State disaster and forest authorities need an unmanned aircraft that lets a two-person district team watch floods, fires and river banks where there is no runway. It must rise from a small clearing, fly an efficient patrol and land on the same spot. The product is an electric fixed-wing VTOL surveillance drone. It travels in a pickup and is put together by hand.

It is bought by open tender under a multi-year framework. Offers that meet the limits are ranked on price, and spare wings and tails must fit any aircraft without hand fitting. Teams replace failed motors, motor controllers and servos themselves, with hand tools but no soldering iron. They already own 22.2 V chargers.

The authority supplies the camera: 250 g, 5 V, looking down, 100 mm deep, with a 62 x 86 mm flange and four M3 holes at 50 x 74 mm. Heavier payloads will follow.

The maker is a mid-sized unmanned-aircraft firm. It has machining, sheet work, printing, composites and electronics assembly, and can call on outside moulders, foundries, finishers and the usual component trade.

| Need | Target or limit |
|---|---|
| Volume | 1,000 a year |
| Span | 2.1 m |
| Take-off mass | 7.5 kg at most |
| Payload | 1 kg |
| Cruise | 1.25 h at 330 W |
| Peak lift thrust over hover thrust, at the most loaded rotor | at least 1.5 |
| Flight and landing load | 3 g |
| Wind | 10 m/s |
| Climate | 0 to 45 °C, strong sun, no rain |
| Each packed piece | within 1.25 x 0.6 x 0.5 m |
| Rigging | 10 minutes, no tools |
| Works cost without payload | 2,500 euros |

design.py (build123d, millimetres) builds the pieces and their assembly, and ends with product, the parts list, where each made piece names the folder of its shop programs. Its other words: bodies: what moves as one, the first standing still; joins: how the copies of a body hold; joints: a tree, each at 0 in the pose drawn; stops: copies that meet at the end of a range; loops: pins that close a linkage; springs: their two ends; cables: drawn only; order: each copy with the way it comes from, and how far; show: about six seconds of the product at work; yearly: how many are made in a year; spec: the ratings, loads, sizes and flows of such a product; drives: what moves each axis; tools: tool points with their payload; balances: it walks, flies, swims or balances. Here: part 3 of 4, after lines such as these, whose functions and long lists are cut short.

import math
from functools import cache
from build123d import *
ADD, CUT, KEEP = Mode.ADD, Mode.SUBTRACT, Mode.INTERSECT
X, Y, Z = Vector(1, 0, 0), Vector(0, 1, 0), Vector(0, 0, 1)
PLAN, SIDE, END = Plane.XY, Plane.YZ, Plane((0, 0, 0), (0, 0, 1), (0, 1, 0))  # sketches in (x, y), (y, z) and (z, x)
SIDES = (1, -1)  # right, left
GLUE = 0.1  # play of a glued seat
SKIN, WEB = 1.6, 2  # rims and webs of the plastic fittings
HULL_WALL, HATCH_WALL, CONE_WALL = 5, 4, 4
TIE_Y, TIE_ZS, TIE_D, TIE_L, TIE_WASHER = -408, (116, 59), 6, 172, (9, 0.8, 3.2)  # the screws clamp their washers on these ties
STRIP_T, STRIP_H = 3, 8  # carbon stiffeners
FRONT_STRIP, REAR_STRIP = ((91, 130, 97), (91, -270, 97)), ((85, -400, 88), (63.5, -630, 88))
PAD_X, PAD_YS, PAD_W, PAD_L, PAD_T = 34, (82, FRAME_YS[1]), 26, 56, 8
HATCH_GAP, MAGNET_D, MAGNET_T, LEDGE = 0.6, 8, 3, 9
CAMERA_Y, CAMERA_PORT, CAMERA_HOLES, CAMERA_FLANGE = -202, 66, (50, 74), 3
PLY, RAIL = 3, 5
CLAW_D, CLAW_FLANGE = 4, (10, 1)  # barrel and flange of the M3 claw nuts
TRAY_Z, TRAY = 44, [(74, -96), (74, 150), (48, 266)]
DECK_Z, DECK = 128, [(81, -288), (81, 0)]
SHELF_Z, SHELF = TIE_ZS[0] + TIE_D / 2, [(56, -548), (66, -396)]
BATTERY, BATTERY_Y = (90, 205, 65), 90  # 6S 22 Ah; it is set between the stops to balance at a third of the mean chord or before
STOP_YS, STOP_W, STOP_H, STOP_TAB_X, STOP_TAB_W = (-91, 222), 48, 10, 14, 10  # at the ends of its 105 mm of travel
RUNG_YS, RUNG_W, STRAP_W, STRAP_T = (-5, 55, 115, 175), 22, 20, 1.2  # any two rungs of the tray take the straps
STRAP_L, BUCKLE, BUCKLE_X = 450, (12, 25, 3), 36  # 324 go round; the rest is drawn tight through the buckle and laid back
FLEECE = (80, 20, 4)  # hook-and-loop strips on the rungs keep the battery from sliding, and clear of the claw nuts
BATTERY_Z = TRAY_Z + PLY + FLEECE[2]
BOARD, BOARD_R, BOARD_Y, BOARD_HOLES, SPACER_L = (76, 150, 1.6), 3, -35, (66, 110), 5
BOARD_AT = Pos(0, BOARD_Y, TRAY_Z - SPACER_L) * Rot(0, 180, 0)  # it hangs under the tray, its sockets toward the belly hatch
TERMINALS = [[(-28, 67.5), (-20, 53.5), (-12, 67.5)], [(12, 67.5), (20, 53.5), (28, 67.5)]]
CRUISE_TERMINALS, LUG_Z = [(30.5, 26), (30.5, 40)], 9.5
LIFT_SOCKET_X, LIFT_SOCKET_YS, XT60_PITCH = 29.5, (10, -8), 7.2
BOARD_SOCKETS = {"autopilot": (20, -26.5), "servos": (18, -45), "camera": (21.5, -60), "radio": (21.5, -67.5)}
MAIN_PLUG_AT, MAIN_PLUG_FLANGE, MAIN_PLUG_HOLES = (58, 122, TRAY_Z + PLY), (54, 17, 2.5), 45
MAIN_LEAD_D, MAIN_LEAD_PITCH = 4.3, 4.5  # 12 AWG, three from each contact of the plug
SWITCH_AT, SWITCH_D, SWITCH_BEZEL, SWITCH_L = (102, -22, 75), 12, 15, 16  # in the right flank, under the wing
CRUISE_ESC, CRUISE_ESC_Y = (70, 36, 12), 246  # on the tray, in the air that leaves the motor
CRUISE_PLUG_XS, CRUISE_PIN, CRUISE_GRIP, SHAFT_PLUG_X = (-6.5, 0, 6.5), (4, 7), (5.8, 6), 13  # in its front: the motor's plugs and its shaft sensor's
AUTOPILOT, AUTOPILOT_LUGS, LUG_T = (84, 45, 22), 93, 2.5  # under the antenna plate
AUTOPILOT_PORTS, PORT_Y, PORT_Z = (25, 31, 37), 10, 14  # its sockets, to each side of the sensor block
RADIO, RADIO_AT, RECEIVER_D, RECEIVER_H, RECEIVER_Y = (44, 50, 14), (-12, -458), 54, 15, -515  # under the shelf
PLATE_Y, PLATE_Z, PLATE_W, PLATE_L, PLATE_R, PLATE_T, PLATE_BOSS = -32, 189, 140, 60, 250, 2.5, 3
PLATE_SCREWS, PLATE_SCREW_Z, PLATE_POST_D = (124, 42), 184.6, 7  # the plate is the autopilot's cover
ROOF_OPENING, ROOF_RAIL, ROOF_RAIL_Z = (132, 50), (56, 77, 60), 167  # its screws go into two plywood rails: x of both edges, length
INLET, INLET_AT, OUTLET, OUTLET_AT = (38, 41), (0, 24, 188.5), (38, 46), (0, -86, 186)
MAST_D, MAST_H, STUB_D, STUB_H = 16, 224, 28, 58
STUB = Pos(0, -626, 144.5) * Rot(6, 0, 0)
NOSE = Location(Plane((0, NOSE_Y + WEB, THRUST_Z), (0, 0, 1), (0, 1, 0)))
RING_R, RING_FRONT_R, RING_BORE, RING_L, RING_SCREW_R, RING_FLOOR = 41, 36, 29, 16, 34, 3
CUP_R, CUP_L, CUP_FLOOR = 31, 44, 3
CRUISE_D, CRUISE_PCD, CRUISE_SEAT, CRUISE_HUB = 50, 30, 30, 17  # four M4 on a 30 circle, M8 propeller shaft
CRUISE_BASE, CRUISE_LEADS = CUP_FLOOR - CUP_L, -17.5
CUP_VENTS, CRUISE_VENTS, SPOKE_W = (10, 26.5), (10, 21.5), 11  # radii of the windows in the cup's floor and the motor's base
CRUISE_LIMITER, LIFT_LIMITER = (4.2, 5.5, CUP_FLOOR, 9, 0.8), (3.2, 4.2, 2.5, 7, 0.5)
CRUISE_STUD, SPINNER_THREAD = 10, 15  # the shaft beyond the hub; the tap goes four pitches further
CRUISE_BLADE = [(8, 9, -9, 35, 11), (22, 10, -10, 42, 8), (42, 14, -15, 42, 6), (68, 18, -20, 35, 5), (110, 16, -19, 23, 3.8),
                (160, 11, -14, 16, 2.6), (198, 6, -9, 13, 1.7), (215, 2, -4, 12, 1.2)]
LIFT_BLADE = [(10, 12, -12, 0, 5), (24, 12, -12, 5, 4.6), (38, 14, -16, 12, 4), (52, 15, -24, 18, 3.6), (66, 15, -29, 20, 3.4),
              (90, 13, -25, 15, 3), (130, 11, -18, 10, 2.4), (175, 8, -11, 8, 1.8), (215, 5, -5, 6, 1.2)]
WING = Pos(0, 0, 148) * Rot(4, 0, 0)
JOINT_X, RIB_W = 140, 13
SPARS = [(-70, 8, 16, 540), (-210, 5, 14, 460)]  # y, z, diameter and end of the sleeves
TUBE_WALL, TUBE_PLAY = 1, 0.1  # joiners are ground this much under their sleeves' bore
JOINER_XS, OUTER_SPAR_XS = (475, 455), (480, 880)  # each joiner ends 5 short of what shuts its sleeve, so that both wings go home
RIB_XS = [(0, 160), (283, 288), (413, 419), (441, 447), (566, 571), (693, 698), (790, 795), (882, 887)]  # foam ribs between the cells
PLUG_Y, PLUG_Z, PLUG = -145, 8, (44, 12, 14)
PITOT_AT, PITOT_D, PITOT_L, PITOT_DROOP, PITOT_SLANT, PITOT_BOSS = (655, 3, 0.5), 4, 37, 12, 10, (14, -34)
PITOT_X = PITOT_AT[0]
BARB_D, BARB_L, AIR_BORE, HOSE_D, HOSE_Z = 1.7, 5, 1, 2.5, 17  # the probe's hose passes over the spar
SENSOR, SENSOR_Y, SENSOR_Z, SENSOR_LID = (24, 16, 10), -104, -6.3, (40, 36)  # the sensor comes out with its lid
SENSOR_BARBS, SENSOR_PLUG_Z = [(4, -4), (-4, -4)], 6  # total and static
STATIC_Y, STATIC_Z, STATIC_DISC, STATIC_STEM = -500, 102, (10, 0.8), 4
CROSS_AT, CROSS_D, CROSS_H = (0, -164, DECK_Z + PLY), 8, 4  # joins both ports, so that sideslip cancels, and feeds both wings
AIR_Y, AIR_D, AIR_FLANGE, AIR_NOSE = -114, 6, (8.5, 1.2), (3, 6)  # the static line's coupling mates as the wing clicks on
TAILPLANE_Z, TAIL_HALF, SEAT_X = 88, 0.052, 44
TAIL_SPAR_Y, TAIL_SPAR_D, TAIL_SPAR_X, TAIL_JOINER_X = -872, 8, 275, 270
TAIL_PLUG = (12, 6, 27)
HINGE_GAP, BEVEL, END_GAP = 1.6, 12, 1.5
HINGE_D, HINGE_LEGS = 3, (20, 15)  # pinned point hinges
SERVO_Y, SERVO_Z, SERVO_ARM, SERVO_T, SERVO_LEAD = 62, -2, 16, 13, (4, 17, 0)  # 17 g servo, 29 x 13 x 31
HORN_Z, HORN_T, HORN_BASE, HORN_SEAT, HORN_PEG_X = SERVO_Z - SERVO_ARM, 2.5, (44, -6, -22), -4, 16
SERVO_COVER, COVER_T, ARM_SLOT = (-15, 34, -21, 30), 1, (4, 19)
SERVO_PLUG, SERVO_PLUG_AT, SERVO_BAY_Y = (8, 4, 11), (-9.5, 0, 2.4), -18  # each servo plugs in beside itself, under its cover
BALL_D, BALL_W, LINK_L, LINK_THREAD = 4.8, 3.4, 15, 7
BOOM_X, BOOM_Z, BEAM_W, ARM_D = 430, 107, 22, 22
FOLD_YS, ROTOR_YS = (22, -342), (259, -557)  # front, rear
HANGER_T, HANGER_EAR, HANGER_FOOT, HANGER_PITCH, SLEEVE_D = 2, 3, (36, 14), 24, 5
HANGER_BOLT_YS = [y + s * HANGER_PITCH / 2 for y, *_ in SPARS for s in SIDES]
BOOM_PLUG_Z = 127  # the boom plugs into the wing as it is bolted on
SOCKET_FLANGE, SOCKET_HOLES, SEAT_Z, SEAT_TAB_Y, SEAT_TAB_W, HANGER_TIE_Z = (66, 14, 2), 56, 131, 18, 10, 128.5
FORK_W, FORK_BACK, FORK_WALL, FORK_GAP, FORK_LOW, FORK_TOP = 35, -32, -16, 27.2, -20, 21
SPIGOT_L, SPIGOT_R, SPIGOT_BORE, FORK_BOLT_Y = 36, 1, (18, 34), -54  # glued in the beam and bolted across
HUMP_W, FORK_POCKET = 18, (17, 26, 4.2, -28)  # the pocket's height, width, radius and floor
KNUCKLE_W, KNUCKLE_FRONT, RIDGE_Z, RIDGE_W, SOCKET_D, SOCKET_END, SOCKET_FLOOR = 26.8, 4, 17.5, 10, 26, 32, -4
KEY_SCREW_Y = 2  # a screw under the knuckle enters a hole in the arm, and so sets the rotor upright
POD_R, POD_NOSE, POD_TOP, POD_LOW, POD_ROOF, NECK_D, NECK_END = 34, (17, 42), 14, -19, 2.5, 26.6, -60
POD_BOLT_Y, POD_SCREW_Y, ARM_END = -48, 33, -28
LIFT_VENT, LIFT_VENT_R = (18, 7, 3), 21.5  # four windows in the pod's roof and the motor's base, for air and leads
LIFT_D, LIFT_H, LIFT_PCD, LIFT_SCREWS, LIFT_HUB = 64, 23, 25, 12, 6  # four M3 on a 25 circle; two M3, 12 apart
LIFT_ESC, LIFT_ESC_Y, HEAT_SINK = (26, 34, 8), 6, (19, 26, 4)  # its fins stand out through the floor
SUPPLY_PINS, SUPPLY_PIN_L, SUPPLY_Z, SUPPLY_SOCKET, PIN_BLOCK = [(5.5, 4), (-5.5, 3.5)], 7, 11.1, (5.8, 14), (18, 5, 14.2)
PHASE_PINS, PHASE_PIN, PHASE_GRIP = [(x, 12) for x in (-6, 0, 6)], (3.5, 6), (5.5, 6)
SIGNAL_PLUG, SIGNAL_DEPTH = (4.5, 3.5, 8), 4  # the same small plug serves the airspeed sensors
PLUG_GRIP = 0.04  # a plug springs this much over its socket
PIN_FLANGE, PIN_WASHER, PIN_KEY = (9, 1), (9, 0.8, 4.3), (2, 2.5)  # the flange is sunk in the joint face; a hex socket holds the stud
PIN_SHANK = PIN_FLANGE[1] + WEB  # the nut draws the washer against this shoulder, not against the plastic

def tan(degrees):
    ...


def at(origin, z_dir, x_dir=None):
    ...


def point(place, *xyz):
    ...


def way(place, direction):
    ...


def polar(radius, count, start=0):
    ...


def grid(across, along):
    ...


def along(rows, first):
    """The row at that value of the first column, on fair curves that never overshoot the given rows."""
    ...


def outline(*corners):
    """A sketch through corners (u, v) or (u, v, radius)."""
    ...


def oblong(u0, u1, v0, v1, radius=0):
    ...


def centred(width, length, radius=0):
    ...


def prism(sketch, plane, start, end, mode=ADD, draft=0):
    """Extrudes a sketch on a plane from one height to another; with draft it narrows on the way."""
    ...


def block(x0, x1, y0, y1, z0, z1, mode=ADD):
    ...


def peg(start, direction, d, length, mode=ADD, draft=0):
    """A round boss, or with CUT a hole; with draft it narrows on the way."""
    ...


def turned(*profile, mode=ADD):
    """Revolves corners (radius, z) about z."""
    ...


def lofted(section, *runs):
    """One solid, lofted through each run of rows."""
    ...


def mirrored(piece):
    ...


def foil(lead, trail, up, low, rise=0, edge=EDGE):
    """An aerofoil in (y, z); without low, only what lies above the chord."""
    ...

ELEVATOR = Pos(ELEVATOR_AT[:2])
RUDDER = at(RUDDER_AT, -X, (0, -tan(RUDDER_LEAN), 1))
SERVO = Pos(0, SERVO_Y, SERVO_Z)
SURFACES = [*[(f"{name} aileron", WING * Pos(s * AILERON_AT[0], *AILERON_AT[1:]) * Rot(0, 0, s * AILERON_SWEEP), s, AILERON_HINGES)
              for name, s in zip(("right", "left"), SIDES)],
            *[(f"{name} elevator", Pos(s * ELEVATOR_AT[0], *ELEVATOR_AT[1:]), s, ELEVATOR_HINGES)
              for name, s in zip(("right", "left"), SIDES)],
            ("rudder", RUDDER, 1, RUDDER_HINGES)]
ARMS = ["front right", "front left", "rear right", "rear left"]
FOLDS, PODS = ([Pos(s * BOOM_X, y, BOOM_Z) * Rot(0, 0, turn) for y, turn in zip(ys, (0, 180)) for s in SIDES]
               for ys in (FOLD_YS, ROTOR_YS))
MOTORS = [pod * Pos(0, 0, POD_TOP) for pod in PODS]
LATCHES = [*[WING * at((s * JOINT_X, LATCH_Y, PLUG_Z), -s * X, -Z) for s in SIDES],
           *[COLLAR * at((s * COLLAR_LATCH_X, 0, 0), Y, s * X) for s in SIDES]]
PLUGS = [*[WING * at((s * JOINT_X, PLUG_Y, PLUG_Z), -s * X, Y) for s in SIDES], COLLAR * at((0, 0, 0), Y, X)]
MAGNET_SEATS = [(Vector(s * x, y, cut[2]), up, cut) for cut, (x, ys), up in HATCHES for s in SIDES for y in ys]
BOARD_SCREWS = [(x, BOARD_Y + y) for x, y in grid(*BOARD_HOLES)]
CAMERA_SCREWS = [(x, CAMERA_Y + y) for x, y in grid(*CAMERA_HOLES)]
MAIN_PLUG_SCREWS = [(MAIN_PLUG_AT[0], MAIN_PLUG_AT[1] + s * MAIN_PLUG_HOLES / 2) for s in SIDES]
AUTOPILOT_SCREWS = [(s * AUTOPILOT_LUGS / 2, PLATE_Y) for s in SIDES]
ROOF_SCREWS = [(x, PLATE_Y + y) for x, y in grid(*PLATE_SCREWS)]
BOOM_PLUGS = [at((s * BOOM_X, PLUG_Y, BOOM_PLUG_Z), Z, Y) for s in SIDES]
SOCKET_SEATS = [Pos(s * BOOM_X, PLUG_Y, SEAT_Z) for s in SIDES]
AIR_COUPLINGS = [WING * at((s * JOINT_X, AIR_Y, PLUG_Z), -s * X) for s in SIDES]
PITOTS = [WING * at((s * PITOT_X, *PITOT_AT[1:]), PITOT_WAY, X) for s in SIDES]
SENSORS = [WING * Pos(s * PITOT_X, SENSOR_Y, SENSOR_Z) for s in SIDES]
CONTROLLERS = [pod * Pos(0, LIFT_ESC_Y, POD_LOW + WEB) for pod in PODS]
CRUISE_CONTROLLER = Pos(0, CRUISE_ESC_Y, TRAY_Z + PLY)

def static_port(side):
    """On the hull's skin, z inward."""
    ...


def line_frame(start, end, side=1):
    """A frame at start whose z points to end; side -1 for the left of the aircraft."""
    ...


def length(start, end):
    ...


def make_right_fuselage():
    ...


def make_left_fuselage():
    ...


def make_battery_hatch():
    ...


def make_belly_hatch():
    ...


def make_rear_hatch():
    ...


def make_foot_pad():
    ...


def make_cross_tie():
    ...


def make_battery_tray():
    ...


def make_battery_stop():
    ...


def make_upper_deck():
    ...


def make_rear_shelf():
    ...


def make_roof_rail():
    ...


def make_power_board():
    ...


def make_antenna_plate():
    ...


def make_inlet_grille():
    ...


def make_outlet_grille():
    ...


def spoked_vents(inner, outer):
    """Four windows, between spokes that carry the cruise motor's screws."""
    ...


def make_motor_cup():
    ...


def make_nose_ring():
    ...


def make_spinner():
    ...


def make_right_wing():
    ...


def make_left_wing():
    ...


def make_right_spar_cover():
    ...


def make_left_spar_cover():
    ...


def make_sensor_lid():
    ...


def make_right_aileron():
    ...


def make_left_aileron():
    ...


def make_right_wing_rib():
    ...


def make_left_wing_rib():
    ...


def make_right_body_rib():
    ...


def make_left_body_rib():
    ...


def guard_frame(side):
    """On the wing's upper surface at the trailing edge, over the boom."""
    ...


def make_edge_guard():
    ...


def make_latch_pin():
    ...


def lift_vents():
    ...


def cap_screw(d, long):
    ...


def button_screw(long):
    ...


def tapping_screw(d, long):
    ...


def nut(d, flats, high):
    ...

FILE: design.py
def rod(d, long, bore=0):
    with BuildPart() as part:
        peg((0, 0, 0), Z, d, long)
        if bore:
            peg((0, 0, 0), Z, bore, long, CUT)
    return part.part


def tube(d, long):
    return rod(d, long, d - 2 * TUBE_WALL)


def make_claw_nut():
    """Its flange lies on z = 0; the claws are left off."""
    with BuildPart() as part:
        peg((0, 0, 0), Z, *CLAW_FLANGE)
        peg((0, 0, 0), -Z, CLAW_D, PLY)
        peg((0, 0, -PLY), Z, 3, 2 * PLY, CUT)
    return part.part


def bush(d, long):
    return rod(d - GLUE, long, d - 1.4)


def limiter(bore, d, long, flange, thick):
    """Its flange lies on z = 0."""
    with BuildPart() as part:
        turned((bore / 2, -long), (d / 2, -long), (d / 2, 0), (flange / 2, 0), (flange / 2, thick), (bore / 2, thick))
    return part.part


def case(width, long, high, radius=2):
    with BuildPart() as part:
        prism(centred(width, long, radius), PLAN, 0, high)
    return part.part


def strip(ends):
    return case(STRIP_H, STRIP_T, length(*ends), 0)


def make_beam():
    front, back = FOLD_YS[0] + FORK_BACK, FOLD_YS[1] - FORK_BACK
    with BuildPart() as beam:
        prism(centred(BEAM_W, BEAM_W, 2), END, back, front)
        prism(centred(BEAM_W - 2 * TUBE_WALL, BEAM_W - 2 * TUBE_WALL, 1), END, back, front, CUT)
        prism(Pos(0, PLUG_Y) * centred(PLUG[1] + 0.2, PLUG[0] + 0.2, 1), PLAN, 0, BEAM_W, CUT)
        for y in (*HANGER_BOLT_YS, FOLD_YS[0] + FORK_BOLT_Y, FOLD_YS[1] - FORK_BOLT_Y):
            peg((-BEAM_W, y, 0), X, SLEEVE_D + GLUE, 2 * BEAM_W, CUT)
    return beam.part


def arm_tube(k):
    """In the frame of its pod. Both holes are drilled in one jig."""
    reach = abs(ROTOR_YS[k] - FOLD_YS[k])
    with BuildPart() as arm:
        add(at((0, ARM_END, 0), -Y) * tube(ARM_D, reach + ARM_END - SOCKET_FLOOR))
        peg((0, POD_BOLT_Y, -ARM_D), Z, SLEEVE_D + GLUE, 2 * ARM_D, CUT)
        peg((0, KEY_SCREW_Y - reach, 0), -Z, 3.1, ARM_D, CUT)
    return arm.part


def stator_core(d, z0, z1, slots):
    peg((0, 0, z0), Z, d, z1 - z0)
    with BuildSketch(mode=Mode.PRIVATE) as gaps:
        with PolarLocations(0.42 * d, slots):
            Rectangle(0.25 * d, 1.2)
    prism(gaps.sketch, PLAN, z0, z1, CUT)


def make_lift_stator():
    with BuildPart() as stator:
        stator_core(52, 7, 15, 12)
        turned((0, 0), (LIFT_D / 2 - 1, 0), (LIFT_D / 2 - 1, 2.5), (17, 2.5), (17, 7), (8, 7), (8, 18), (0, 18))
        peg((0, 0, 0), Z, 6.1, 20, CUT)
        for x, y in polar(LIFT_PCD / 2, 4, 45):
            peg((x, y, 0), Z, 3, 6.5, CUT)
        prism(lift_vents(), PLAN, 0, 7, CUT)
    return stator.part


SIGNAL_PORT, SENSOR_PORT = at((0, 0, SUPPLY_Z), -Y, X), at((0, -SENSOR[1] / 2, SENSOR_PLUG_Z), -Y, X)
SHAFT_PORT = at((SHAFT_PLUG_X, CRUISE_ESC[1] / 2, CRUISE_ESC[2] / 2), Y, X)


def signal_slot(port):
    prism(centred(*[v - PLUG_GRIP for v in SIGNAL_PLUG[:2]], 0.5), Plane(port), 0, -SIGNAL_DEPTH, CUT)


def make_lift_controller():
    wide, long, deep = HEAT_SINK
    with BuildPart() as controller:
        prism(centred(*LIFT_ESC[:2], 2), PLAN, 0, LIFT_ESC[2])
        prism(centred(wide, long), PLAN, 0, -1)
        with GridLocations((wide - 1) / 6, 0, 7, 1):
            Box(1, long, deep, align=(Align.CENTER, Align.CENTER, Align.MAX))
        prism(oblong(-PIN_BLOCK[0] / 2, PIN_BLOCK[0] / 2, 0, PIN_BLOCK[1]), PLAN, 0, PIN_BLOCK[2])
        for x, d in SUPPLY_PINS:
            peg((x, 0, SUPPLY_Z), -Y, d, SUPPLY_PIN_L)
        signal_slot(SIGNAL_PORT)
        for x, y in PHASE_PINS:
            peg((x, y, LIFT_ESC[2]), -Z, PHASE_PIN[0] - PLUG_GRIP, PHASE_PIN[1] + 0.5, CUT)
    return controller.part


def make_supply_socket(pin_d):
    """The live end of a lead, shrouded."""
    with BuildPart() as socket:
        peg((0, 0, 0), Z, *SUPPLY_SOCKET)
        peg((0, 0, 0), Z, pin_d - PLUG_GRIP, SUPPLY_PIN_L + 0.5, CUT)
    return socket.part


def make_cruise_controller():
    _, long, high = CRUISE_ESC
    with BuildPart() as controller:
        add(case(*CRUISE_ESC))
        for x in CRUISE_PLUG_XS:
            peg((x, long / 2, high / 2), -Y, CRUISE_PIN[0] - PLUG_GRIP, CRUISE_PIN[1] + 0.5, CUT)
        signal_slot(SHAFT_PORT)
    return controller.part


def make_phase_plug(grip, pin):
    with BuildPart() as plug:
        peg((0, 0, 0), Z, *grip)
        peg((0, 0, 0), -Z, *pin)
    return plug.part


def make_signal_plug():
    """It stands out along z from the face of its socket."""
    with BuildPart() as plug:
        prism(centred(*SIGNAL_PLUG[:2], 0.5), PLAN, -SIGNAL_DEPTH, SIGNAL_PLUG[2] - SIGNAL_DEPTH)
    return plug.part


def barb(start, direction):
    peg(start, direction, BARB_D, BARB_L)


def make_pitot_tube():
    """Along z from its thin-walled mouth, whose upper lip (+y) stands forward."""
    r = PITOT_D / 2
    with BuildPart() as probe:
        peg((0, 0, 0), Z, PITOT_D, PITOT_L)
        barb((0, 0, PITOT_L), Z)
        peg((0, 0, 0), Z, PITOT_D - 0.4, 2 * PITOT_D, CUT)
        peg((0, 0, 0), Z, AIR_BORE, PITOT_L + BARB_L, CUT)
        prism(outline((r + 1, -tan(PITOT_SLANT)), (-r - 1, (PITOT_D + 1) * tan(PITOT_SLANT)), (-r - 1, -1)), SIDE, -PITOT_D, PITOT_D, CUT)
    return probe.part


def make_static_port():
    """Along z from the hull's skin."""
    with BuildPart() as port:
        peg((0, 0, 0), Z, *STATIC_DISC)
        peg((0, 0, 0), Z, STATIC_STEM, HULL_WALL + 1)
        barb((0, 0, HULL_WALL + 1), Z)
        peg((0, 0, 0), Z, AIR_BORE, HULL_WALL + 1 + BARB_L, CUT)
    return port.part


def make_hose_cross():
    with BuildPart() as cross:
        peg((0, 0, 0), Z, CROSS_D, CROSS_H)
        for x, y in polar(1, 4, 45):
            peg((0, 0, CROSS_H / 2), (x, y, 0), BARB_D, CROSS_D / 2 + BARB_L)
        for x, y in polar(1, 2, 45) + polar(1, 2, -45):
            peg((0, 0, CROSS_H / 2), (x, y, 0), AIR_BORE, CROSS_D / 2 + BARB_L, CUT)
    return cross.part


def air_coupling(sense):
    """The nipple (sense -1) or its socket (1), whose O-ring is left off, simplified; they meet in z = 0."""
    d, long = AIR_NOSE
    with BuildPart() as half:
        peg((0, 0, 0), sense * Z, AIR_D, long + WEB)
        peg((0, 0, sense * WEB), sense * Z, *AIR_FLANGE)
        barb((0, 0, sense * (long + WEB)), sense * Z)
        contact(0, 0, d, long, sense)
        peg((0, 0, -20), Z, AIR_BORE, 40, CUT)
    return half.part


def make_airspeed_sensor():
    with BuildPart() as sensor:
        add(case(*SENSOR))
        for x, y in SENSOR_BARBS:
            barb((x, y, SENSOR[2]), Z)
            peg((x, y, SENSOR[2] - 1), Z, AIR_BORE, BARB_L + 1, CUT)
        signal_slot(SENSOR_PORT)
    return sensor.part


def make_lift_rotor():
    r, top = LIFT_D / 2, LIFT_H - 2
    with BuildPart() as rotor:
        turned((0, 0.5), (3, 0.5), (3, 18.05), (r - 5.5, 18.05), (r - 5.5, 3.2), (r, 3.2), (r, top - 1.5), (r - 2, top), (13, top),
               (12, LIFT_H), (2, LIFT_H), (2, LIFT_H + 4), (0, LIFT_H + 4))
        for s in SIDES:
            peg((0, s * LIFT_SCREWS / 2, LIFT_H), -Z, 3, 4.8, CUT)
    return rotor.part


def make_cruise_stator():
    with BuildPart() as stator:
        stator_core(41, CRUISE_BASE + 22, CRUISE_BASE + 42, 12)
        turned((0, CRUISE_BASE), (CRUISE_D / 2, CRUISE_BASE), (CRUISE_D / 2, CRUISE_BASE + 7), (8, CRUISE_BASE + 7), (8, 12), (0, 12))
        peg((0, 0, CRUISE_BASE), Z, 6.1, 60, CUT)
        for x, y in polar(CRUISE_PCD / 2, 4, 45):
            peg((x, y, CRUISE_BASE), Z, 4, 7, CUT)
        prism(spoked_vents(*CRUISE_VENTS), PLAN, CRUISE_BASE, CRUISE_BASE + 7, CUT)
    return stator.part


def make_cruise_rotor():
    r, skirt, shaft_end = CRUISE_D / 2, CRUISE_BASE + 8, CRUISE_SEAT + CRUISE_HUB + CRUISE_STUD
    with BuildPart() as rotor:
        turned((r - 3.5, skirt), (r, skirt), (r, RING_L + 1), (19, RING_L + 9, 12), (11, CRUISE_SEAT - 2), (11, CRUISE_SEAT), (6, CRUISE_SEAT),
               (6, CRUISE_SEAT - 5), (17, RING_L + 6, 10), (r - 3.5, RING_L))
        for k in range(6):  # windows between the spokes
            prism(Rot(0, 0, 60 * k) * outline((12, -4, 1), (28, -13), (28, 13), (12, 4, 1)), PLAN, RING_L + 1.5, CRUISE_SEAT, CUT)
        turned((0, CRUISE_BASE + 1), (3, CRUISE_BASE + 1), (3, 12.05), (8, 12.05), (8, CRUISE_SEAT), (4, CRUISE_SEAT), (4, shaft_end), (0, shaft_end))
    return rotor.part


def propeller(blade, hub_d, hub_h, holes):
    """Two blades along y that turn anticlockwise about z and pull toward +z."""
    def section(r, lead, trail, pitch, thick):
        return at((0, r, hub_h / 2), Y, -X) * Rot(0, 0, pitch) * foil(lead, trail, 0.6 * thick, 0.4 * thick, edge=0.5)

    root, tip = blade[0][0], blade[-1][0]
    one = lofted(section, [along(blade, root + (tip - root) * k / 16) for k in range(17)])
    with BuildPart() as prop:
        add([one, Rot(0, 0, 180) * one])
        peg((0, 0, 0), Z, hub_d, hub_h)
        for y, d in holes:
            peg((0, y, -1), Z, d, hub_h + 2, CUT)
    return prop.part


@cache
def make_anticlockwise_propeller():
    return propeller(LIFT_BLADE, 36, LIFT_HUB, [(0, 4.05), *[(s * LIFT_SCREWS / 2, 3.2) for s in SIDES]])


def make_clockwise_propeller():
    return mirrored(make_anticlockwise_propeller())


def make_cruise_propeller():
    return propeller(CRUISE_BLADE, 27, CRUISE_HUB, [(0, 8.05)])


def make_servo():
    with BuildPart() as servo:
        prism(oblong(-7.5, 21.5, -SERVO_T / 2, SERVO_T / 2, 1), SIDE, 4, 29)
        prism(oblong(-13, 27, -SERVO_T / 2, SERVO_T / 2, 1), SIDE, 9, 11)
        peg((4, 0, 0), -X, 11, 2)
        peg((2, 0, 0), X, 5.1, 6, CUT)
    return servo.part


def make_servo_arm():
    with BuildPart() as arm:
        with BuildSketch(SIDE):
            add(outline((-3.5, 0), (3.5, 0), (2.6, -SERVO_ARM), (-2.6, -SERVO_ARM)))
            Circle(3.6)
            with Locations((0, -SERVO_ARM)):
                Circle(2.7)
                Circle(1.05, mode=CUT)
        extrude(amount=HORN_T / 2, both=True)
        peg((0, 0, 0), X, 5, 7.95)
    return arm.part


def make_link_ball():
    with BuildPart() as ball:
        Sphere(BALL_D / 2, rotation=(0, 90, 0))
        block(-BALL_W / 2, BALL_W / 2, -5, 5, -5, 5, KEEP)
        peg((-5, 0, 0), X, 2.05, 10, CUT)
    return ball.part


def make_link_socket():
    with BuildPart() as socket:
        peg((-1.2, 0, 0), X, 6.6, 2.4)
        prism(oblong(0, 6, -1.6, 1.6), SIDE, -1.1, 1.1)
        peg((0, 5, 0), Y, 3.2, LINK_L - 5)
        peg((0, LINK_L, 0), -Y, 2, LINK_THREAD + 1, CUT)
        Sphere(BALL_D / 2 + 0.04, rotation=(0, 90, 0), mode=CUT)
    return socket.part


def make_pushrod():
    with BuildPart() as pushrod:
        peg((0, 0, 0), -Z, 2, ROD_L)
    return pushrod.part


def make_fixed_hinge():
    with BuildPart() as leaf:
        peg((0, 0, 0), Y, HINGE_D - GLUE, HINGE_LEGS[0])
        peg((-1.5, 0, 0), X, HINGE_D, 3)
        block(-0.55, 0.55, -2, HINGE_GAP + 0.3, -2, 2, CUT)
        peg((-1, 0, 0), X, 1, 2)
    return leaf.part


def make_moving_hinge():
    with BuildPart() as leaf:
        peg((0, -HINGE_GAP, 0), -Y, HINGE_D - GLUE, HINGE_LEGS[1] - HINGE_GAP)
        prism(oblong(-3, 1.2, -1.2, 1.2, 1.1), SIDE, -0.5, 0.5)
        peg((-1, 0, 0), X, 1.06, 2, CUT)
    return leaf.part


def contact(x, y, d, long, sense):
    """A pin with a tapered tip (sense -1), or its hole with a lead-in."""
    r, lead_in = d / 2, min(d / 4, 1)
    pin = [(r, 0), (r, long - 2 * lead_in), (r - lead_in, long), (0, long)]
    hole = [(r + 0.025 + lead_in / 2, 0), (r + 0.025, lead_in / 2), (r + 0.025, long + 1), (0, long + 1)]
    revolve(Pos(x, y) * (Plane.XZ * outline((0, 0), *(pin if sense < 0 else hole))), Axis((x, y, 0), Z), mode=ADD if sense < 0 else CUT)


def connector(size, pins, sense, flange):
    """A keyed plug (sense -1) or its socket (1); they meet in z = 0."""
    width, high, long = size
    with BuildPart() as part:
        prism(centred(width, high, 1), PLAN, 0, sense * long)
        if flange:
            prism(centred(width + 5, high, 1), PLAN, sense * flange, sense * (flange + 1.5))
        for x, y, d in pins:  # the power pins are the longer, and line the signal pins up before these touch
            contact(x, y, d, 9 if d > 1 else 5, sense)
    return part.part


# At wing root and boom: plus at 17 and minus at 10 for the front controller, at -17 and -10 for the rear one
ROOT_PINS = [*[(x, 0, 3.6) for x in (-17, -10, 10, 17)], *[(1.4 * k, 1.4 * (-1) ** k, 1) for k in range(-4, 5)]]
SERVO_PINS = [(x, 0.8, 1) for x in (-2.54, 0, 2.54)]
MAIN_PLUG, MAIN_PINS = (34, 15, 22), [(x, 0, 8) for x in (-8, 8)]


def make_boom_socket():
    under = SEAT_Z - BOOM_PLUG_Z
    with BuildPart() as socket:
        with BuildSketch(PLAN.offset(under)):
            RectangleRounded(*SOCKET_FLANGE[:2], 3)
            RectangleRounded(PLUG[0] - 1, PLUG[1] - 1, 1, mode=CUT)
            with Locations(*[(s * SOCKET_HOLES / 2, 0) for s in SIDES]):
                Circle(1.7, mode=CUT)
        extrude(amount=-SOCKET_FLANGE[2])
        add(connector(PLUG, ROOT_PINS, 1, 0))
    return socket.part


def make_battery_plug():
    with BuildPart() as plug:
        add(connector(MAIN_PLUG, MAIN_PINS, -1, 0))
        prism(centred(*MAIN_PLUG_FLANGE[:2], 4), PLAN, -MAIN_PLUG[2], MAIN_PLUG_FLANGE[2] - MAIN_PLUG[2])
        for s in SIDES:
            peg((s * MAIN_PLUG_HOLES / 2, 0, 0), -Z, 3.4, MAIN_PLUG[2], CUT)
    return plug.part


def make_battery():
    with BuildPart() as battery:
        prism(oblong(0, BATTERY[2], -BATTERY[0] / 2, BATTERY[0] / 2, 4), END, -BATTERY[1] / 2, BATTERY[1] / 2)
    return battery.part


def make_strap():
    """The loop round pack and rung; its tail runs back from the buckle, over the top and down the far side."""
    def layer(inner):
        outside, inside = (oblong(TRAY_Z - BATTERY_Z - grow, top + grow, -half - grow, half + grow, 0.3 + 2 * grow) for grow in (inner + STRAP_T, inner))
        return outside - inside

    half, top = BATTERY[0] / 2, BATTERY[2]
    tail = STRAP_L - layer(0).area / STRAP_T
    with BuildPart() as strap:
        prism(layer(0), END, -STRAP_W / 2, STRAP_W / 2)
        prism(layer(STRAP_T - GLUE) & oblong(top - (tail - BUCKLE_X - half), 200, -200, BUCKLE_X), END, -STRAP_W / 2, STRAP_W / 2)
        prism(Pos(BUCKLE_X, 0) * (centred(*BUCKLE[:2], 3) - centred(BUCKLE[0] - 6, STRAP_W + 1)), PLAN, top + GLUE, top + GLUE + BUCKLE[2])
    return strap.part


def make_autopilot():
    long, width, high = AUTOPILOT
    with BuildPart() as unit:
        prism(centred(long, width, 4), PLAN, 0, PORT_Z)
        prism(centred(38, 38, 3), PLAN, 0, high)  # the damped sensor block
        prism(centred(AUTOPILOT_LUGS + 9, 12, 4), PLAN, 0, LUG_T)
        for s in SIDES:
            peg((s * AUTOPILOT_LUGS / 2, 0, 0), Z, 3.2, LUG_T, CUT)
        for x, y in (place for port in AUTOPILOT_PORTS for place in grid(2 * port, 2 * PORT_Y)):
            prism(Pos(x, y) * centred(4, 14), PLAN, PORT_Z - 4, high, CUT)
    return unit.part


def make_camera():
    with BuildPart() as camera:
        prism(centred(62, 60, 6), PLAN, 0, -46)
        turned((0, -46), (27, -46), (27, -96), (24, -100), (21, -100), (19, -96), (0, -95))
        prism(centred(62, CAMERA_HOLES[1] + 12, 6), PLAN, 0, -CAMERA_FLANGE)
        for x, y in grid(*CAMERA_HOLES):
            peg((x, y, 0), -Z, 3.4, CAMERA_FLANGE, CUT)
    return camera.part


def make_receiver():
    with BuildPart() as receiver:
        turned((0, 0), (RECEIVER_D / 2, 0), (RECEIVER_D / 2, RECEIVER_H, 5), (0, RECEIVER_H))
    return receiver.part


def make_mast():
    with BuildPart() as mast:
        turned((0, -11), (4, -11), (4, 0), (MAST_D / 2, 0), (MAST_D / 2, 0.66 * MAST_H, 200), (4, MAST_H, 3), (0, MAST_H))
    return mast.part


def make_stub():
    with BuildPart() as stub:
        turned((0, -14), (5, -14), (5, 0), (STUB_D / 2, 0), (STUB_D / 2 - 0.5, STUB_H, 4), (0, STUB_H))
    return stub.part


def make_switch():
    with BuildPart() as switch:
        turned((0, -SWITCH_L), (SWITCH_D / 2, -SWITCH_L), (SWITCH_D / 2, 0), (SWITCH_BEZEL / 2, 0), (SWITCH_BEZEL / 2, 1.5), (4.5, 1.5), (4.5, 3, 1), (0, 3))
    return switch.part


# ======== Places of the copies

def both(place):
    return [place(s) for s in SIDES]


def on_surfaces(place):
    return [frame * place(side) for _, frame, side, _ in SURFACES]


def spanwise(frame, y, z, start, end):
    """A tube along x on each side."""
    return both(lambda s: frame * at((min(s * start, s * end), y, z), X))


LINK_X = (HORN_T + BALL_W) / 2
LINK_ENDS = [(frame, side, y) for _, frame, side, _ in SURFACES for y in (SERVO_Y, 0)]
HINGES = [frame * Pos(side * x, 0, 0) for _, frame, side, hinges in SURFACES for x in hinges]
HANGER_BOLTS = [(s * BOOM_X, y, s) for s in SIDES for y in HANGER_BOLT_YS]
HANGER_SPAN = BEAM_W / 2 + HANGER_T
ROD_L = SERVO_Y - 2 * (LINK_L - LINK_THREAD)
MAIN_JOINT = at(Vector(MAIN_PLUG_AT) + Z * MAIN_PLUG[2], Z, Y)
CLAW_NUTS = [*[Pos(x, y, TRAY_Z + PLY) for x, y in BOARD_SCREWS], *[at((x, y, TRAY_Z), -Z) for x, y in MAIN_PLUG_SCREWS],
             *[Pos(x, y, DECK_Z + PLY) for x, y in CAMERA_SCREWS], *[at((x, y, DECK_Z), -Z) for x, y in AUTOPILOT_SCREWS],
             *[at((x, y, ROOF_RAIL_Z), -Z) for x, y in ROOF_SCREWS]]
MAST_Z = PLATE_Z + PLATE_BOSS
FORK_BUSH_L, SPIGOT_BUSH_L, KNUCKLE_BUSH_L = FORK_POCKET[3] - FORK_BACK + SPIGOT_L - SPIGOT_BORE[1], 8, SOCKET_FLOOR - FORK_WALL
CRUISE_SCREWS = [NOSE * at((x, y, -CUP_L), -Z) for x, y in polar(CRUISE_PCD / 2, 4, 45)]
LIFT_MOTOR_SCREWS = [motor * at((x, y, -POD_ROOF), -Z) for motor in MOTORS for x, y in polar(LIFT_PCD / 2, 4, 45)]
POD_BOLT_ENDS = [pod * at((0, POD_BOLT_Y, s * POD_TOP), s * Z) for pod in PODS for s in SIDES]
FORK_BOLTS = [fold * at((BEAM_W / 2, FORK_BOLT_Y, 0), X) for fold in FOLDS]
SOCKET_SCREWS = [seat * Pos(0, s * SOCKET_HOLES / 2, 0) for seat in SOCKET_SEATS for s in SIDES]
SERVO_PLUGS = on_surfaces(lambda s: SERVO * at((s * SERVO_PLUG_AT[0], *SERVO_PLUG_AT[1:]), Y, Z))
BEAM_SLEEVES = [*[at((x - BEAM_W / 2, y, BOOM_Z), X) for x, y, _ in HANGER_BOLTS], *[place * Pos(0, 0, -BEAM_W) for place in FORK_BOLTS]]


# ======== Harness
# 22.2 V from the 6S pack: up to 68 A in hover, 127 A in transition at full cruise throttle, 220 A for seconds with all five motors
#   at their peak. It passes 8 AWG to the anti-spark plug (150 A, 250 A for 10 s), and three 12 AWG leads a pole to three terminals
#   of 85 A a pole on the board: 42 A each in transition, 73 A at the peak. Plus takes M5 lugs and minus M4, so the poles can't be swapped.
#   No fuse is common to all: each branch has its own on the board, so that a short in one leaves the others flying.
# Each lift controller: 17 A, 40 A peak; 50 A fuse, XT60, its own 14 AWG pair through the root plug and the boom plug to bullets in the pod.
# Cruise controller: 60 A peak; two 40 A fuses side by side, a terminal of 85 A a pole, 10 AWG.
#   Three phase leads go from each controller to its motor. The controllers limit their current; the motors have no brake.
#   The cruise motor's shaft sensor has its own lead to the controller, which parks the blades level.
# Three regulators of 5 A, each behind a 3 A fuse:
#   5.3 V, 0.8 A drawn, by two 3 A contacts a pole: autopilot, and through it receiver, airspeed sensors and arming switch;
#     the same lead reports the pack's voltage and current, by which the autopilot keeps its reserve;
#   6 V, by two 3 A contacts a pole: the autopilot's servo rail, and by the root and tail plugs the five servos;
#   5 V: camera (1 A) and radio (0.8 A), each with its own 2 A fuse and 3 A socket.
# Signals go from the autopilot to every controller and servo. The arming switch blocks them; the battery plug cuts all power.
# The receiver has four cores: ground, supply, CAN-H and CAN-L.
# Each wing's loom is made whole on the bench (root plug, boom socket, servo socket, sensor plug) and laid in with the static hose before the
#   cover is glued. Each boom's loom is threaded from the beam's window before its plug is glued, and drawn through fork and arm as they go on;
#   its ends are plugged into the controller before the pod is shut. So arm, motor, controller, servo and sensor come off without cutting.

def cable(d, colour, *corners, on="frame", arm=None):
    """A lead along straight runs with bends of three diameters. It lies on one body, and past a fold on that arm."""
    corners, radius = [Vector(c) for c in corners], 3.2 * d
    runs = [(b - a).normalized() for a, b in zip(corners, corners[1:])]
    through = [[on, corners[0], runs[0]]]
    for corner, before, after in zip(corners[1:], runs, runs[1:]):
        reach = radius * tan(before.get_angle(after) / 2)
        through += [[on, corner - before * reach, before], [on, corner + after * reach, after]] if reach > 0.5 else [[on, corner, after]]
    through.append([on, corners[-1], runs[-1]])
    if arm:
        fold = FOLDS[ARMS.index(arm)].inverse()
        for stop in through:
            stop[0] = f"{arm} arm" if point(fold, *stop[1]).Y > 0 else on
    return {"d": d, "finish": f"{colour} rubber", "through": [[body, list(p), list(v)] for body, p, v in through]}


def ribbon(across, *corners, signals=1, on="frame"):
    """A flat lead of ground, supply and signal cores."""
    colours = ["black", "red", "orange", "yellow", "white"][:2 + signals]
    return [cable(1.1, colour, *[Vector(c) + across * 1.15 * (k - (1 + signals) / 2) for c in corners], on=on) for k, colour in enumerate(colours)]


def slack(fold, u, v):
    """Three loose turns in the arm, which pay out the 30 mm that a lead needs to fold, or to be plugged into the opened pod."""
    return [point(fold * Rot(0, 60 * k, 0), u * wide, 6 + 8 * k, v * wide) for k, wide in enumerate([1, *[1.25] * 17, 1])]


def on_board(x, y, high):
    """A place over the side of the board that bears the parts."""
    return point(BOARD_AT, x, y, BOARD[2] + high)


def from_port(side, k, row):
    """Up from a socket of the autopilot, in its front (1) or rear row, to where the lead turns off."""
    x, y = side * AUTOPILOT_PORTS[k], PLATE_Y + row * PORT_Y
    return [(x, y, DECK_Z + PLY + PORT_Z - 4), (x, y, 164 + 2 * row)]


def hose(*corners, on="frame"):
    return cable(HOSE_D, "clear", *corners, on=on)


def servo_leads(k, *corners, on):
    """The lead that comes by these corners to a servo's socket, and the servo's own, laid round in the bay so that the plug can be drawn out."""
    _, frame, side, _ = SURFACES[k]
    (x, _, z), (out, y, _), long = SERVO_PLUG_AT, SERVO_LEAD, SERVO_PLUG[2]

    def bay(*stops):
        return [point(frame * SERVO, side * u, v, z) for u, v in stops]

    turn = SERVO_BAY_Y + 3
    return [*ribbon(way(frame, Z), *corners, *bay((x - 12, y), (x, y), (x, long)), on=on),
            *ribbon(way(frame, Z), *bay((out, y), (x + 7.1, y), (x + 7.1, turn), (x, turn), (x, -long)), on=on)]

def wing_leads(s):
    def on_wing(x, y, z):
        return point(WING, s * x, y, z)

    leads, plug_x, socket_x, over_deck = [], JOINT_X + PLUG[2], JOINT_X - PLUG[2], DECK_Z + PLY + 5.5
    wing, boom, sensor = f"{'right' if s > 0 else 'left'} wing", BOOM_PLUGS[s < 0], SENSORS[s < 0]
    # Seven cores in one sheath: 6 V, 5.3 V, ground, aileron, airspeed and two controllers
    port, end = from_port(s, 2, -1), on_wing(socket_x, PLUG_Y, PLUG_Z)
    leads.append(cable(2.5, "grey", *port, (port[1][0], -100, port[1][2]), (s * 48, end.Y, 156), (s * 95, end.Y, end.Z), end))
    # To the controllers in the pods: colour, diameter, contact of root and boom plug, place in the beam and beside the pod's bolt
    for k, sense in enumerate(SIDES):
        arm, fold, pod, controller = (group[2 * k + (s < 0)] for group in (ARMS, FOLDS, PODS, CONTROLLERS))
        for colour, d, pin, (u, v), (pod_u, pod_v) in (("red", 3.2, 17, (2.2, -5), (SUPPLY_PINS[0][0], -4.3)),
                                                       ("black", 3.2, 10, (-2.2, -5), (SUPPLY_PINS[1][0], -4.3)),
                                                       ("white", 1.6, 5.6, (5.2, -3.6), (7, 1))):
            y = PLUG_Y + sense * pin
            if colour != "white":  # from the board, up beside the battery and aft over the deck
                start = on_board(-s * (BOARD[0] / 2 + 7), LIFT_SOCKET_YS[k] - s * XT60_PITCH / 2 * (1 if colour == "red" else -1), 4)
                lane, rise, end = s * (62.5 + 0.31 * sense * pin), s * 63.5, on_wing(socket_x, y, PLUG_Z)
                leads.append(cable(d, colour, start, (rise, start.Y, start.Z), (rise, start.Y, 60), (lane, start.Y, 110), (lane, start.Y, over_deck),
                                   (lane, end.Y, over_deck), (s * 95, end.Y, end.Z), end))
            socket = point(boom, sense * pin, 0, PLUG[2])
            leads.append(cable(d, colour, on_wing(plug_x, y, PLUG_Z), on_wing(plug_x + 40, y, PLUG_Z), socket + Vector(-s * 60, 0, 11), socket + Z * 11,
                               socket, on=wing))
            x = point(fold, u, 0, 0).X
            if colour == "white":
                into = [point(pod, pod_u, POD_BOLT_Y + 6, pod_v), point(pod, 0, ARM_END, 0),
                        *[point(controller * SIGNAL_PORT, 0, 0, SIGNAL_PLUG[2] - SIGNAL_DEPTH + back) for back in (12, 0)]]
            else:
                into = [point(pod, pod_u, ARM_END, pod_v), *[point(controller, pod_u, -SUPPLY_SOCKET[1] - back, SUPPLY_Z) for back in (6, 0)]]
            leads.append(cable(d, colour, (x, y, BOOM_PLUG_Z - PLUG[2]), (x, y, BOOM_Z + v), point(fold, u, FORK_WALL - 4, v), *slack(fold, u, v),
                               point(pod, pod_u, POD_BOLT_Y - 7, pod_v), *into, on=wing, arm=arm))
        for u, y in PHASE_PINS:  # down the motor's inner window and forward, long enough to be plugged into the opened pod
            grip = point(controller, u, y, LIFT_ESC[2] + PHASE_GRIP[1])
            top, over = point(pod, u, -LIFT_VENT_R, POD_TOP + 7), grip + Z * 8.5
            leads.append(cable(2.6, "black", top, (top.X, top.Y, over.Z), over, grip, on=f"{arm} arm"))
    # To the aileron servo and the airspeed sensor, with slack in their cell
    past_rib, plug = RIB_XS[4][1] + 20, point(sensor * SENSOR_PORT, 0, 0, SIGNAL_PLUG[2] - SIGNAL_DEPTH)
    leads += servo_leads(s < 0, on_wing(plug_x, PLUG_Y - 2.5, 7), on_wing(past_rib, PLUG_Y - 2.5, 7), on_wing(past_rib + 30, PLUG_Y - 45, 5), on=wing)
    leads += ribbon(Z, on_wing(plug_x, PLUG_Y + 2.5, 7), on_wing(past_rib, PLUG_Y + 2.5, 7), on_wing(past_rib + 25, PLUG_Y - 15, 7),
                    on_wing(PITOT_X, PLUG_Y, 5), on_wing(PITOT_X, SENSOR_Y - 20, 2.5), plug, on=wing)
    # Total pressure from the probe, in a loop that lets the sensor out
    probe, coupling, to_barb = PITOTS[s < 0], AIR_COUPLINGS[s < 0], AIR_NOSE[1] + WEB + BARB_L
    total, static = ((PITOT_X + s * x, SENSOR_Y + y) for x, y in SENSOR_BARBS)
    loop_x, loop_y, barbs = PITOT_X + 31, SPARS[0][0] - 21, SENSOR_Z + SENSOR[2] + BARB_L
    leads.append(hose(point(probe, 0, 0, PITOT_L + BARB_L), point(probe, 0, 0, PITOT_L + BARB_L + 3),
                      *[on_wing(x, y, HOSE_Z) for x, y in ((PITOT_X, SPARS[0][0] + 13), (PITOT_X, loop_y), (loop_x, loop_y), (loop_x, total[1]), total)],
                      on_wing(*total, barbs), on=wing))
    # Static pressure: from the port up to the cross on the deck, so that water drains out; on to the root's coupling; through the wing to the sensor
    port, cross, reach = static_port(s), Pos(CROSS_AT) * Pos(0, 0, CROSS_H / 2), (CROSS_D / 2 + BARB_L) / math.sqrt(2)
    start, bend = (point(port, 0, 0, HULL_WALL + 1 + BARB_L + more) for more in (0, 10))
    leads.append(hose(start, bend, (bend.X, TIE_Y + 25, STATIC_Z + 2), (s * 45, DECK[0][1] - 12, 140), (s * 40, SPARS[1][0] - 10, 151),
                      (s * 32, SPARS[1][0] + 12, 151), point(cross, s * (reach + 5), -reach - 5, 0), point(cross, s * reach, -reach, 0)))
    end = point(coupling, 0, 0, to_barb)
    leads.append(hose(point(cross, s * reach, reach, 0), point(cross, s * (reach + 5), reach + 5, 0), (s * 45, -128, 144), (s * 75, end.Y - 3, end.Z),
                      (s * 100, end.Y, end.Z), end))
    leads.append(hose(point(coupling, 0, 0, -to_barb), on_wing(past_rib - 8, AIR_Y, PLUG_Z), on_wing(past_rib + 12, AIR_Y - 22, 13),
                      on_wing(static[0] - 24, static[1], HOSE_Z), on_wing(*static, HOSE_Z), on_wing(*static, barbs), on=wing))
    # To the elevator servo, by the plug in the tailplane's root
    lead = point(ELEVATOR * SERVO, *SERVO_LEAD)
    leads += servo_leads(2 + (s < 0), (s * (SEAT_X + TAIL_PLUG[2]), lead.Y, TAILPLANE_Z), on="tail")
    leads += ribbon(Z, point(PLUGS[2], s * 10, 0, -PLUG[2]), point(PLUGS[2], s * 10, 0, -PLUG[2] - 30), (s * 10, TAIL_SPAR_Y + 30, TAILPLANE_Z - 10),
                    (s * 10, lead.Y, TAILPLANE_Z - 10), (s * 22, lead.Y, TAILPLANE_Z), (s * (SEAT_X - 8), lead.Y, TAILPLANE_Z), on="tail")
    return leads


def body_leads():
    """From the battery to the board and the cruise motor, and from board and autopilot to the equipment and the tail."""
    leads, under, top = [], SHELF_Z - 10, BATTERY_Z + BATTERY[2]
    x, y, z = MAIN_PLUG_AT
    for k, (colour, (pin, *_), terminals) in enumerate(zip(("red", "black"), MAIN_PINS, TERMINALS)):
        leads.append(cable(6.5, colour, (15, y + pin, top), (15, y + pin, top + 21), (x, y + pin, top + 21), (x, y + pin, z + 2 * MAIN_PLUG[2])))
        for i, terminal in enumerate(terminals):  # side by side between the tray's posts; the three are cut to one length
            lug, row, lane = on_board(*terminal, LUG_Z) + Y * 7, y + pin + (i - 1) * MAIN_LEAD_PITCH, 16 - (3 * k + i) * MAIN_LEAD_PITCH
            leads.append(cable(MAIN_LEAD_D, colour, (x, row, z), (x, row, lug.Z), (lane, row, lug.Z), (lane, 65, lug.Z), (lug.X, 46, lug.Z), lug))
    # Under the tray to the cruise controller, and on through the cup's lower window to the motor
    esc_z = z + CRUISE_ESC[2] / 2
    for colour, terminal, outside, (lane, turn) in zip(("red", "black"), CRUISE_TERMINALS, (-50, -43), ((-17.8, 69), (-12.2, 66.5))):
        lug = on_board(*terminal, LUG_Z) + Vector(-5, 5, 0)
        leads.append(cable(5, colour, lug, (outside, lug.Y + lug.X - outside, lug.Z), (outside, 40.5, lug.Z), (lane, turn, lug.Z),
                           (lane, CRUISE_ESC_Y, lug.Z), (lane, CRUISE_ESC_Y, z)))
    phases = [(3.5, "black", x, plug_x, CRUISE_GRIP[1]) for x, plug_x in zip((-4, 0, 4), CRUISE_PLUG_XS)]
    for d, colour, x, plug_x, grip in (*phases, (1.6, "grey", 7.2, SHAFT_PLUG_X, SIGNAL_PLUG[2] - SIGNAL_DEPTH)):  # the last is the shaft sensor's
        start, end = point(NOSE, CRUISE_LEADS, x, CRUISE_BASE + 22), CRUISE_ESC_Y + CRUISE_ESC[1] / 2 + grip
        leads.append(cable(d, colour, start, (start.X, 302, start.Z), (plug_x, end + 10, esc_z), (plug_x, end, esc_z)))
    # Down through the deck's side windows to the cruise controller and the arming switch
    port, switch = from_port(-1, 2, 1), Vector(SWITCH_AT) - X * SWITCH_L
    leads.append(cable(1.6, "white", port[0], (*port[1][:2], 158), (-62, -12, 158), (-62, -12, 70), (-54, CRUISE_ESC_Y, 58), (-42, CRUISE_ESC_Y, esc_z),
                       (-CRUISE_ESC[0] / 2, CRUISE_ESC_Y, esc_z)))
    port = from_port(1, 2, 1)
    leads.append(cable(2.5, "grey", port[0], (*port[1][:2], 158), (68, -12, 158), (68, -12, switch.Z), (76, switch.Y, switch.Z), switch))
    # From the board's small sockets, aft and up behind the tray
    risers = {}
    for k, (name, socket) in enumerate(BOARD_SOCKETS.items()):
        start, x, low = on_board(*socket, 8), 4 * k - 27, 17.5 + 1.2 * k
        risers[name] = [start, (start.X, start.Y, low), (x, -120, low), (x, -120, 110)]
    for name, k, colour in (("autopilot", 1, "grey"), ("servos", 0, "orange")):
        port = from_port(-1, k, -1)
        leads.append(cable(2.5, colour, *risers[name], (risers[name][-1][0], -120, port[1][2]), *port[::-1]))
    camera = CAMERA_Y + 30
    leads.append(cable(2.5, "red", *risers["camera"], (-19, camera, 110)))
    port = from_port(1, 0, -1)
    leads.append(cable(2.5, "grey", *port, (20, -135, port[1][2]), (20, -135, 110), (20, camera, 110)))
    # Aft, over the spar sleeves: to radio, receiver and tail plug; then the video lead and the two antennas
    radio = RADIO_AT[1] + RADIO[1] / 2

    def aft(x):
        return [(x, -150, 166), (x, -230, 158), (x, -330, 142), (x, -385, under)]

    leads.append(cable(2.5, "red", *risers["radio"], (-15, -120, 166), *aft(-15), (-15, radio, under)))
    leads.append(cable(2.5, "grey", *from_port(-1, 1, 1), (-31, -110, 166), *aft(-20), (-20, radio, under)))
    aslant = Vector(0.7, 0.7, 0.7)
    # Four cores; CAN-H and CAN-L are twisted together, and drawn side by side
    leads += ribbon(aslant, *from_port(1, 1, 1), (31, -110, 166), *aft(16), (16, RECEIVER_Y + 45, under), (16, RECEIVER_Y + 22, under + 4), signals=2)
    port = from_port(1, 1, -1)  # five cores: 6 V, ground and three servos
    leads += ribbon(aslant, *port, (31, -110, port[1][2]), *aft(7)[:-1], (4, -400, 95), point(PLUGS[2], 0, 0, PLUG[2] + 25),
                    point(PLUGS[2], 0, 0, PLUG[2]), signals=3)
    leads.append(cable(2.5, "grey", (-26, CAMERA_Y - 30, under), (-26, radio, under)))
    # The mast's lead has a loop, so that the plate can be laid aside
    leads.append(cable(2.5, "black", (0, PLATE_Y, MAST_Z - 11), (0, PLATE_Y, 166), (0, 20, 166), (-17, 20, 166), (-17, -60, 166), *aft(-8), (-8, radio, under)))
    leads.append(cable(2.5, "black", point(STUB, 0, 0, -14), point(STUB, 0, 0, -30), (0, RECEIVER_Y - RECEIVER_D / 2, under + 4)))
    servo = point(RUDDER * SERVO, *SERVO_LEAD)
    leads += servo_leads(4, point(PLUGS[2], 0, 0, -PLUG[2]), point(PLUGS[2], 0, 0, -PLUG[2] - 30), servo - way(RUDDER, X) * 122, on="tail")
    return leads


if __name__ == "__main__":
    (main_y, main_z, main_d, main_end), (rear_y, rear_z, rear_d, rear_end) = SPARS
    web_x, sleeve_x = JOINT_X + WEB, JOINT_X - WEB
    main_joiner_d, rear_joiner_d, tail_joiner_d = (d - 2 * TUBE_WALL - TUBE_PLAY for d in (main_d, rear_d, TAIL_SPAR_D))
    once = cache(lambda make, *sizes: make(*sizes))

    def copies(places, make, *sizes):
        return [place * once(make, *sizes) for place in places]

    assembly = Compound(children=[
        make_right_fuselage(),  # Right fuselage-1
        make_left_fuselage(),  # Left fuselage-1
        make_battery_hatch(),  # Battery hatch-1
        make_belly_hatch(),  # Belly hatch-1
        make_rear_hatch(),  # Rear hatch-1
        *copies([at(seat, s * up) for s in (-1, 1) for seat, up, _ in MAGNET_SEATS], rod, MAGNET_D, MAGNET_T),  # Magnet
        *copies([Pos(s * PAD_X, y, 0) for s in SIDES for y in PAD_YS], make_foot_pad),  # Foot pad
        *copies(both(lambda s: line_frame(*FRONT_STRIP, s)), strip, FRONT_STRIP),  # Front stiffener
        *copies(both(lambda s: line_frame(*REAR_STRIP, s)), strip, REAR_STRIP),  # Rear stiffener
        *copies([Pos(0, TIE_Y, z) for z in TIE_ZS], make_cross_tie),  # Cross tie
        *copies([at((s * TIE_L / 2, TIE_Y, z), s * X) for s in SIDES for z in TIE_ZS], rod, *TIE_WASHER),  # Tie washer
        *copies([at((s * (TIE_L / 2 + TIE_WASHER[1]), TIE_Y, z), s * X) for s in SIDES for z in TIE_ZS], button_screw, 8),  # Tie screw
        Pos(0, 0, TRAY_Z) * make_battery_tray(),  # Battery tray-1
        *copies([at((0, y + PLY / 2, TRAY_Z + PLY), -Y, X) for y in STOP_YS], make_battery_stop),  # Battery stop
        Pos(0, 0, DECK_Z) * make_upper_deck(),  # Upper deck-1
        Pos(0, 0, SHELF_Z) * make_rear_shelf(),  # Rear shelf-1
        *copies([Pos(0, PLATE_Y, ROOF_RAIL_Z) * Rot(0, 0, turn) for turn in (0, 180)], make_roof_rail),  # Roof rail
        *copies([Pos(0, y, TRAY_Z + PLY) for y in RUNG_YS], case, *FLEECE),  # Battery grip
        Pos(0, BATTERY_Y, BATTERY_Z) * make_battery(),  # Battery-1
        *copies([Pos(0, y, BATTERY_Z) for y in RUNG_YS[1::2]], make_strap),  # Battery strap
        MAIN_JOINT * connector(MAIN_PLUG, MAIN_PINS, 1, 0),  # Battery socket-1
        MAIN_JOINT * make_battery_plug(),  # Battery plug-1
        *copies([Pos(x, y, MAIN_PLUG_AT[2] + MAIN_PLUG_FLANGE[2]) for x, y in MAIN_PLUG_SCREWS], button_screw, 8),  # Plug screw
        *copies(CLAW_NUTS, make_claw_nut),  # Claw nut
        at(SWITCH_AT, X) * make_switch(),  # Arming switch-1
        BOARD_AT * make_power_board(),  # Power board-1
        *copies([at((x, y, TRAY_Z), -Z) for x, y in BOARD_SCREWS], rod, 7, SPACER_L, 3.2),  # Board spacer
        *copies([at((x, y, TRAY_Z - SPACER_L - BOARD[2]), -Z) for x, y in BOARD_SCREWS], button_screw, 10),  # Board screw
        CRUISE_CONTROLLER * make_cruise_controller(),  # Cruise controller-1
        *copies([CRUISE_CONTROLLER * at((x, CRUISE_ESC[1] / 2, CRUISE_ESC[2] / 2), Y) for x in CRUISE_PLUG_XS], make_phase_plug, CRUISE_GRIP, CRUISE_PIN),  # Cruise plug
        Pos(0, PLATE_Y, DECK_Z + PLY) * make_autopilot(),  # Autopilot-1
        *copies([Pos(x, y, DECK_Z + PLY + LUG_T) for x, y in AUTOPILOT_SCREWS], button_screw, 8),  # Autopilot screw
        Pos(0, CAMERA_Y, DECK_Z) * make_camera(),  # Camera-1
        *copies([at((x, y, DECK_Z - CAMERA_FLANGE), -Z) for x, y in CAMERA_SCREWS], button_screw, 8),  # Camera screw
        Pos(*RADIO_AT, SHELF_Z - RADIO[2]) * case(*RADIO),  # Radio-1
        at((0, RECEIVER_Y, SHELF_Z), -Z) * make_receiver(),  # Satellite receiver-1
        Pos(0, PLATE_Y, 0) * make_antenna_plate(),  # Antenna plate-1
        *copies([Pos(x, y, PLATE_SCREW_Z) for x, y in ROOF_SCREWS], button_screw, 20),  # Plate screw
        Pos(0, PLATE_Y, MAST_Z) * make_mast(),  # Mast antenna-1
        at((0, PLATE_Y, PLATE_Z - 0.5), -Z) * nut(8, 13, 6.8),  # Mast nut-1
        STUB * make_stub(),  # Helix antenna-1
        Pos(INLET_AT) * make_inlet_grille(),  # Inlet grille-1
        Pos(OUTLET_AT) * make_outlet_grille(),  # Outlet grille-1

        NOSE * make_motor_cup(),  # Motor cup-1
        NOSE * make_nose_ring(),  # Nose ring-1
        *copies([NOSE * Pos(x, y, RING_FLOOR) for x, y in polar(RING_SCREW_R, 3)], tapping_screw, 2.2, 9.5),  # Ring screw
        NOSE * make_cruise_stator(),  # Cruise stator-1
        NOSE * make_cruise_rotor(),  # Cruise rotor-1
        *copies(CRUISE_SCREWS, limiter, *CRUISE_LIMITER),  # Cruise limiter
        *copies([place * Pos(0, 0, CRUISE_LIMITER[4]) for place in CRUISE_SCREWS], cap_screw, 4, 10),  # Cruise motor screw
        NOSE * Pos(0, 0, CRUISE_SEAT) * make_cruise_propeller(),  # Cruise propeller-1
        NOSE * Pos(0, 0, CRUISE_SEAT + CRUISE_HUB) * make_spinner(),  # Spinner-1

        WING * at((-sleeve_x, main_y, main_z), X) * tube(main_d, 2 * sleeve_x),  # Main centre sleeve-1
        WING * at((-sleeve_x, rear_y, rear_z), X) * tube(rear_d, 2 * sleeve_x),  # Rear centre sleeve-1
        WING * at((-JOINER_XS[0], main_y, main_z), X) * tube(main_joiner_d, 2 * JOINER_XS[0]),  # Main joiner-1
        WING * at((-JOINER_XS[1], rear_y, rear_z), X) * tube(rear_joiner_d, 2 * JOINER_XS[1]),  # Rear joiner-1
        WING * make_right_body_rib(),  # Right body rib-1
        WING * make_left_body_rib(),  # Left body rib-1
        WING * make_right_wing_rib(),  # Right wing rib-1
        WING * make_left_wing_rib(),  # Left wing rib-1
        WING * make_right_wing(),  # Right wing-1
        WING * make_left_wing(),  # Left wing-1
        WING * make_right_spar_cover(),  # Right spar cover-1
        WING * make_left_spar_cover(),  # Left spar cover-1
        WING * make_right_aileron(),  # Right aileron-1
        WING * make_left_aileron(),  # Left aileron-1
        *copies(spanwise(WING, main_y, main_z, web_x, main_end), tube, main_d, main_end - web_x),  # Main spar
        *copies(spanwise(WING, main_y, main_z, *OUTER_SPAR_XS), tube, main_joiner_d, OUTER_SPAR_XS[1] - OUTER_SPAR_XS[0]),  # Outer spar
        *copies(spanwise(WING, rear_y, rear_z, web_x, rear_end), tube, rear_d, rear_end - web_x),  # Rear spar
        *copies(PITOTS, make_pitot_tube),  # Pitot tube
        *copies(SENSORS, make_airspeed_sensor),  # Airspeed sensor
        *copies([*[sensor * SENSOR_PORT for sensor in SENSORS], CRUISE_CONTROLLER * SHAFT_PORT], make_signal_plug),  # Sensor plug
        *copies([sensor * Pos(0, 0, -COVER_T) for sensor in SENSORS], make_sensor_lid),  # Sensor lid
        *copies(both(static_port), make_static_port),  # Static port
        Pos(CROSS_AT) * make_hose_cross(),  # Hose cross-1
        *copies(AIR_COUPLINGS, air_coupling, 1),  # Air socket
        *copies(AIR_COUPLINGS, air_coupling, -1),  # Air nipple
        *copies(both(guard_frame), make_edge_guard),  # Edge guard
        *copies(PLUGS, lambda: connector(PLUG, ROOT_PINS, 1, WEB)),  # Root socket
        *copies(PLUGS, lambda: connector(PLUG, ROOT_PINS, -1, WEB)),  # Root plug
        *copies(LATCHES, make_latch_pin),  # Latch pin
        *copies([latch * at((0, 0, -PIN_SHANK), -Z) for latch in LATCHES], rod, *PIN_WASHER),  # Latch washer
        *copies([latch * at((0, 0, -PIN_SHANK - PIN_WASHER[1]), -Z) for latch in LATCHES], nut, 4, 7, 5),  # Latch nut
